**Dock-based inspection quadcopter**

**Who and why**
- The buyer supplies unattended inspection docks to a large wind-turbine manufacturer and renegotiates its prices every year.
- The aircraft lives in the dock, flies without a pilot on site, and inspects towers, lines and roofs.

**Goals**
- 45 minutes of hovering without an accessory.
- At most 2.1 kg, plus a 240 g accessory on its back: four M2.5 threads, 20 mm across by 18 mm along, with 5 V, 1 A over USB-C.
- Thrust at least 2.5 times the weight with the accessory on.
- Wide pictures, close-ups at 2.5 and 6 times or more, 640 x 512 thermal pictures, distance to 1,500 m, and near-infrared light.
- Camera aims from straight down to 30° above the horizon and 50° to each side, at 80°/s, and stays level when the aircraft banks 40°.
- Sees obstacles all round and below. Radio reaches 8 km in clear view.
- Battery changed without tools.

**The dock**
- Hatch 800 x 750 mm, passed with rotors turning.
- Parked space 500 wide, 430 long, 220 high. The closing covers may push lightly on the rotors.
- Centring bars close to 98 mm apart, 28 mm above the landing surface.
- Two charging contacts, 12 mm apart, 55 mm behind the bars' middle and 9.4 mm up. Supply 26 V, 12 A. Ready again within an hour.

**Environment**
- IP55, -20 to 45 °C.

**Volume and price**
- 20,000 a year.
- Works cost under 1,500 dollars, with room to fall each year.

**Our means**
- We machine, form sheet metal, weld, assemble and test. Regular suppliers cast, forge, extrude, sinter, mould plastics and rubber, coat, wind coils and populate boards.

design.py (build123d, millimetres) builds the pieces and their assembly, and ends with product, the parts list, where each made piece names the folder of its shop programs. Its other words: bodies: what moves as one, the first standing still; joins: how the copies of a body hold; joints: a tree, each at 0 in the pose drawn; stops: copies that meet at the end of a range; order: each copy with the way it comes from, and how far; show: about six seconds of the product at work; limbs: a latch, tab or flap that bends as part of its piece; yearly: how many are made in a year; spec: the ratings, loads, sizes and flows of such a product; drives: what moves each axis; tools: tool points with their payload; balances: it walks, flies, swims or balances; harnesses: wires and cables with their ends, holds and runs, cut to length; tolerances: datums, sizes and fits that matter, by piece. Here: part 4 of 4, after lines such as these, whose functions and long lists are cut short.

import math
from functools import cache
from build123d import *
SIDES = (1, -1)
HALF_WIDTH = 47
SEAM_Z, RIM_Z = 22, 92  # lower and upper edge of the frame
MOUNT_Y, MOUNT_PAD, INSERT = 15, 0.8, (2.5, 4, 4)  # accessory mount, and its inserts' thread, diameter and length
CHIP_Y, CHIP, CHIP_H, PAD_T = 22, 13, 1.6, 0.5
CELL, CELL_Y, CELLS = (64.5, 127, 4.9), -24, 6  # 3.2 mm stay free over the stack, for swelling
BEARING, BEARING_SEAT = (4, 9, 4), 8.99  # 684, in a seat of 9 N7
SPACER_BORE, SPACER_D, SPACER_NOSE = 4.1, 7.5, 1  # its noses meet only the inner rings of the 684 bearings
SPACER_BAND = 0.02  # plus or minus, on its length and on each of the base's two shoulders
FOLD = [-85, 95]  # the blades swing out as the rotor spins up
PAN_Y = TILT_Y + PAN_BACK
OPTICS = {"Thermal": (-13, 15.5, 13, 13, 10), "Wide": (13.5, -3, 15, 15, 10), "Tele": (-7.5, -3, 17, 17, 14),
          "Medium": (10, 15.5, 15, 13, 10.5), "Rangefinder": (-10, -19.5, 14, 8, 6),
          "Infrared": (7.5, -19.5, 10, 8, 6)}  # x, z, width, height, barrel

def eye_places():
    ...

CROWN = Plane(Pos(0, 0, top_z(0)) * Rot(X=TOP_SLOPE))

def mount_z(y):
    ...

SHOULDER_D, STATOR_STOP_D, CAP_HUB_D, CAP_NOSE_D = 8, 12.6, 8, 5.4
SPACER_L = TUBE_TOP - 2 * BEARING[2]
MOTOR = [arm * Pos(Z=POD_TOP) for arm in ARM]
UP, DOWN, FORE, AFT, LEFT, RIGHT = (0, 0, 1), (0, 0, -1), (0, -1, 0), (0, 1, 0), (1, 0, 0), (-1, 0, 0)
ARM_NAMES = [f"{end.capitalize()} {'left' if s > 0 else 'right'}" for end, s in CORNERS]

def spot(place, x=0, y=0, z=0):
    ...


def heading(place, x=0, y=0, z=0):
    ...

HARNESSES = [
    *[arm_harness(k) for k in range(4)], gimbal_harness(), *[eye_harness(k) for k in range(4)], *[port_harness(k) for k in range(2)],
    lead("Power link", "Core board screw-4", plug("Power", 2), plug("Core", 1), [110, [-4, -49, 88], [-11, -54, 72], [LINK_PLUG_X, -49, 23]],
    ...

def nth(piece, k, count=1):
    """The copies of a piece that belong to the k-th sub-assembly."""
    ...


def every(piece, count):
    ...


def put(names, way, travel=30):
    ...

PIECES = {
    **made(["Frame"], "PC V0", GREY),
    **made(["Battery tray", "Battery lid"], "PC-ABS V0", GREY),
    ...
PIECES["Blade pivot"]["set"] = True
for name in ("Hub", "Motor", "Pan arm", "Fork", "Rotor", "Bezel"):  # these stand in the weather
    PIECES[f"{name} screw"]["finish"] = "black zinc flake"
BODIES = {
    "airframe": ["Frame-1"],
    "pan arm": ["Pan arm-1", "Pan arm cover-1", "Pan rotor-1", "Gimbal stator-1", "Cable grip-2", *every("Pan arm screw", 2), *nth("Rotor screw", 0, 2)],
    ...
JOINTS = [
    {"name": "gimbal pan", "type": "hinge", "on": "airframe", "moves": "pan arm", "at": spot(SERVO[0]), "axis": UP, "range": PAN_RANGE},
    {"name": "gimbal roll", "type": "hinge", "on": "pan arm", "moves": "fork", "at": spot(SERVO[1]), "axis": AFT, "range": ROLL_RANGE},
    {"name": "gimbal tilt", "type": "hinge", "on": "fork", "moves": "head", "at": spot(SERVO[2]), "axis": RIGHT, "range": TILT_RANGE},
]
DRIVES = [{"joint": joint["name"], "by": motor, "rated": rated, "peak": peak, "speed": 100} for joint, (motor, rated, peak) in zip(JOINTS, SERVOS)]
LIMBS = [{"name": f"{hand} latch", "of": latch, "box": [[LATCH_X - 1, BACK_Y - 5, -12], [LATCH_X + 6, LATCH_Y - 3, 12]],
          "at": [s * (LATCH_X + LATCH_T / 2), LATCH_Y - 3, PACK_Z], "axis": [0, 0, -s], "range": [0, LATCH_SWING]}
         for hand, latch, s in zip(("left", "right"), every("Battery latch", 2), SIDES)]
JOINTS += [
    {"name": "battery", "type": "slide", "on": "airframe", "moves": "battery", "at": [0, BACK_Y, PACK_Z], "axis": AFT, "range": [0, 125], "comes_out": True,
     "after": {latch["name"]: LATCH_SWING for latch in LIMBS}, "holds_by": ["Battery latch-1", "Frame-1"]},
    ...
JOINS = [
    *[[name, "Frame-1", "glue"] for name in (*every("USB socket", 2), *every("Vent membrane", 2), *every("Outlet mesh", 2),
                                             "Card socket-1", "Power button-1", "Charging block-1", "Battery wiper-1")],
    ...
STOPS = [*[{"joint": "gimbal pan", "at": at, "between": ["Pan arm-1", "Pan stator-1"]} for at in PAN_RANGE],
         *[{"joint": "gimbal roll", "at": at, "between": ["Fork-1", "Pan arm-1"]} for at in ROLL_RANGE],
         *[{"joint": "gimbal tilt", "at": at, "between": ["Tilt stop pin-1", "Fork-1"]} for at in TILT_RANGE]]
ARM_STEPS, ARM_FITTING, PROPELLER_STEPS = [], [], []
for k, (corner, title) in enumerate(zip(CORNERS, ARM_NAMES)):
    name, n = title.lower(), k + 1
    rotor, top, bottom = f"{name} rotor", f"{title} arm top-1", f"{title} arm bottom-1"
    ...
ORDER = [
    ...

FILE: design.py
    {"group": "gimbal", "steps": [
        put("Camera case-1", UP), put(["Idler outer ring-1", "Idler inner ring-1"], LEFT), put("Tilt stop pin-1", LEFT), put("Idler pivot-1", LEFT),
        put(["Gimbal stator-2", "Gimbal rotor-2"], RIGHT), put("Rotor screw-5", FORE),
        put("@optics", FORE), put(every("Carrier screw", 3), FORE), put("Fork-1", DOWN, 40), put(["Gimbal stator-1", "Gimbal rotor-1"], UP),
        put("Cable grip-3", UP), put("Fork cover-1", UP, 40), put([*every("Fork screw", 2), "Rotor screw-3"], UP), put("Rotor screw-4", DOWN),
        put("Pan arm-1", AFT, 70), put("Cable grip-2", LEFT), {"put": ["Pan arm cover-1"], "path": [[11, 0, 0], [0, 0, 70]]},
        put(["Pan stator-1", "Pan rotor-1"], UP), put([*every("Pan arm screw", 2), "Rotor screw-1"], LEFT), put("Rotor screw-2", RIGHT),
        put("Camera bezel-1", FORE), put(every("Bezel screw", 4), AFT, 45),  # on a film of liquid gasket
        put([f"{name} window-1" for name in OPTICS], FORE)]},
    {"group": "power", "steps": [put("Power board-1", UP), put("Battery socket-1", DOWN)]},
    {"group": "sensors", "steps": [put("Core board-1", UP), put("Processor-1", UP), put(["Radio module-1", "Height sensor-1", *every("Downward camera", 2)], DOWN)]},
    {"group": "core", "steps": [put("Heat sink-1", UP), put("Blower-1", UP), put(every("Blower screw", 2), UP), put("Thermal pad-1", DOWN), put("@sensors", DOWN)]},
    {"group": "positioning", "steps": [put("Positioning board-1", UP), put("Satellite antenna-1", UP)]},
    {"group": "cover", "steps": [
        put("Top cover-1", UP), put(["Top fin-1", "Beacon lens-1", *every("Mount insert", 4)], UP), put("Cover gasket-1", DOWN), put(every("Fin screw", 2), -CROWN.z_dir),
        *[put(nth("Fisheye camera", k) + nth("Fisheye lens", k), heading(eye, z=1)) for k, eye in enumerate(eye_places())],
        put("@positioning", DOWN), put(every("Positioning board screw", 4), DOWN), put("Compass board-1", DOWN), put(every("Compass screw", 2), DOWN)]},
    {"group": "cells", "steps": [*[put(name, UP) for name in every("Cell", CELLS)], put("Cell cushion-1", UP), put("Protection board-1", FORE), put("Battery plug-1", FORE)]},
    {"group": "battery", "steps": [put("Battery tray-1", UP), put("@cells", UP), put(every("Battery latch", 2), UP), put("Battery lid-1", UP)]},
    {"group": "belly", "steps": [put("Belly cover-1", UP), put(["Inlet mesh-1", "Sensor collar-1", "Contact collar-1", "Belly gasket-1"], UP), put("Belly lens-1", DOWN)]},
    {"put": ["Frame-1"]},
    put([*every("Outlet mesh", 2), "Battery wiper-1", "Gimbal boot-1"], UP, 65),
    put(["USB socket-1", "Card socket-1"], LEFT), put(["USB socket-2", "Power button-1"], RIGHT), put(["Charging block-1", *every("Charging contact", 2)], DOWN),
    put("Deck-1", UP, 40), put(every("Deck screw", 4), UP, 40), put(every("Vent membrane", 2), UP),
    put(["Inertial cradle-1", *every("Gap pad", 4)], UP), put("Inertial weight-1", UP), put("Inertial board-1", UP),
    put("@power", UP, 50), put(every("Power board screw", 4), UP), put("@core", DOWN), put(every("Core board screw", 4), DOWN),
    *ARM_FITTING,
    put(every("Damper", 4), UP), put("Gimbal plate-1", UP), put("@gimbal", DOWN, 100), put(every("Plate screw", 4), UP), put("Cable grip-1", UP),
    put("@cover", UP), put(every("Cover screw", 8), UP),
    put("@belly", DOWN), put(every("Belly screw", 8), DOWN),
    put(every("Foot pad", 4), DOWN), put("Port cover-1", LEFT), put("Port cover-2", RIGHT),
    *PROPELLER_STEPS,
    put("@battery", AFT, 150),
]


def flying(second, pan, roll, tilt):
    return {"move": {"gimbal pan": pan, "gimbal roll": roll, "gimbal tilt": tilt, **{f"{name.lower()} rotor": 720 * second for name in ARM_NAMES}},
            "seconds": 1, "steady": True}


product = {
    "name": "Dock-based inspection quadcopter",
    "yearly": 20000,
    "pieces": PIECES,
    "bodies": BODIES,
    "joins": JOINS,
    "joints": JOINTS,
    "stops": STOPS,
    "limbs": LIMBS,
    "drives": DRIVES,
    "tools": [{"on": "Top cover-1", "at": [0, MOUNT_Y, mount_z(MOUNT_Y)], "payload_kg": 0.24}],
    "balances": True,
    "harnesses": HARNESSES,
    "order": ORDER,
    "tolerances": {"Motor base": {"features": [{"at": [(SHOULDER_D + BEARING[1]) / 4, 0, BEARING[2] + z], "place": SPACER_BAND} for z in (0, SPACER_L)]},
                   "Bearing spacer": {"features": [{"at": [(SPACER_BORE + CAP_NOSE_D) / 4, 0, SPACER_L], "place": SPACER_BAND}]}},
    "show": [{"light": True, "seconds": 0.3},
             *[flying(k + 1, *aim) for k, aim in enumerate([(-55, 0, -20), (55, 0, -20), (0, 0, -90), (0, 0, 60), (0, 35, 50), (0, -35, 0), (0, 0, 0)])],
             {"move": {joint["name"]: FOLD[0] for joint in JOINTS if "fold" in joint["name"]}, "seconds": 0.7}],
    "spec": {"grams": 1850, "volts": 22.1, "watts": 190, "ip": 55, "run_hours": 0.75,
             "flows": [{"of": "air", "in": [0, PAN_Y + 64, SEAM_Z - 4], "out": [s * (HALF_WIDTH - 5), CHIP_Y, 40]} for s in SIDES],
             "loads": [{"on": base, "newtons": 16, "way": UP, "at": spot(motor)} for base, motor in zip(every("Motor base", 4), MOTOR)]},
}
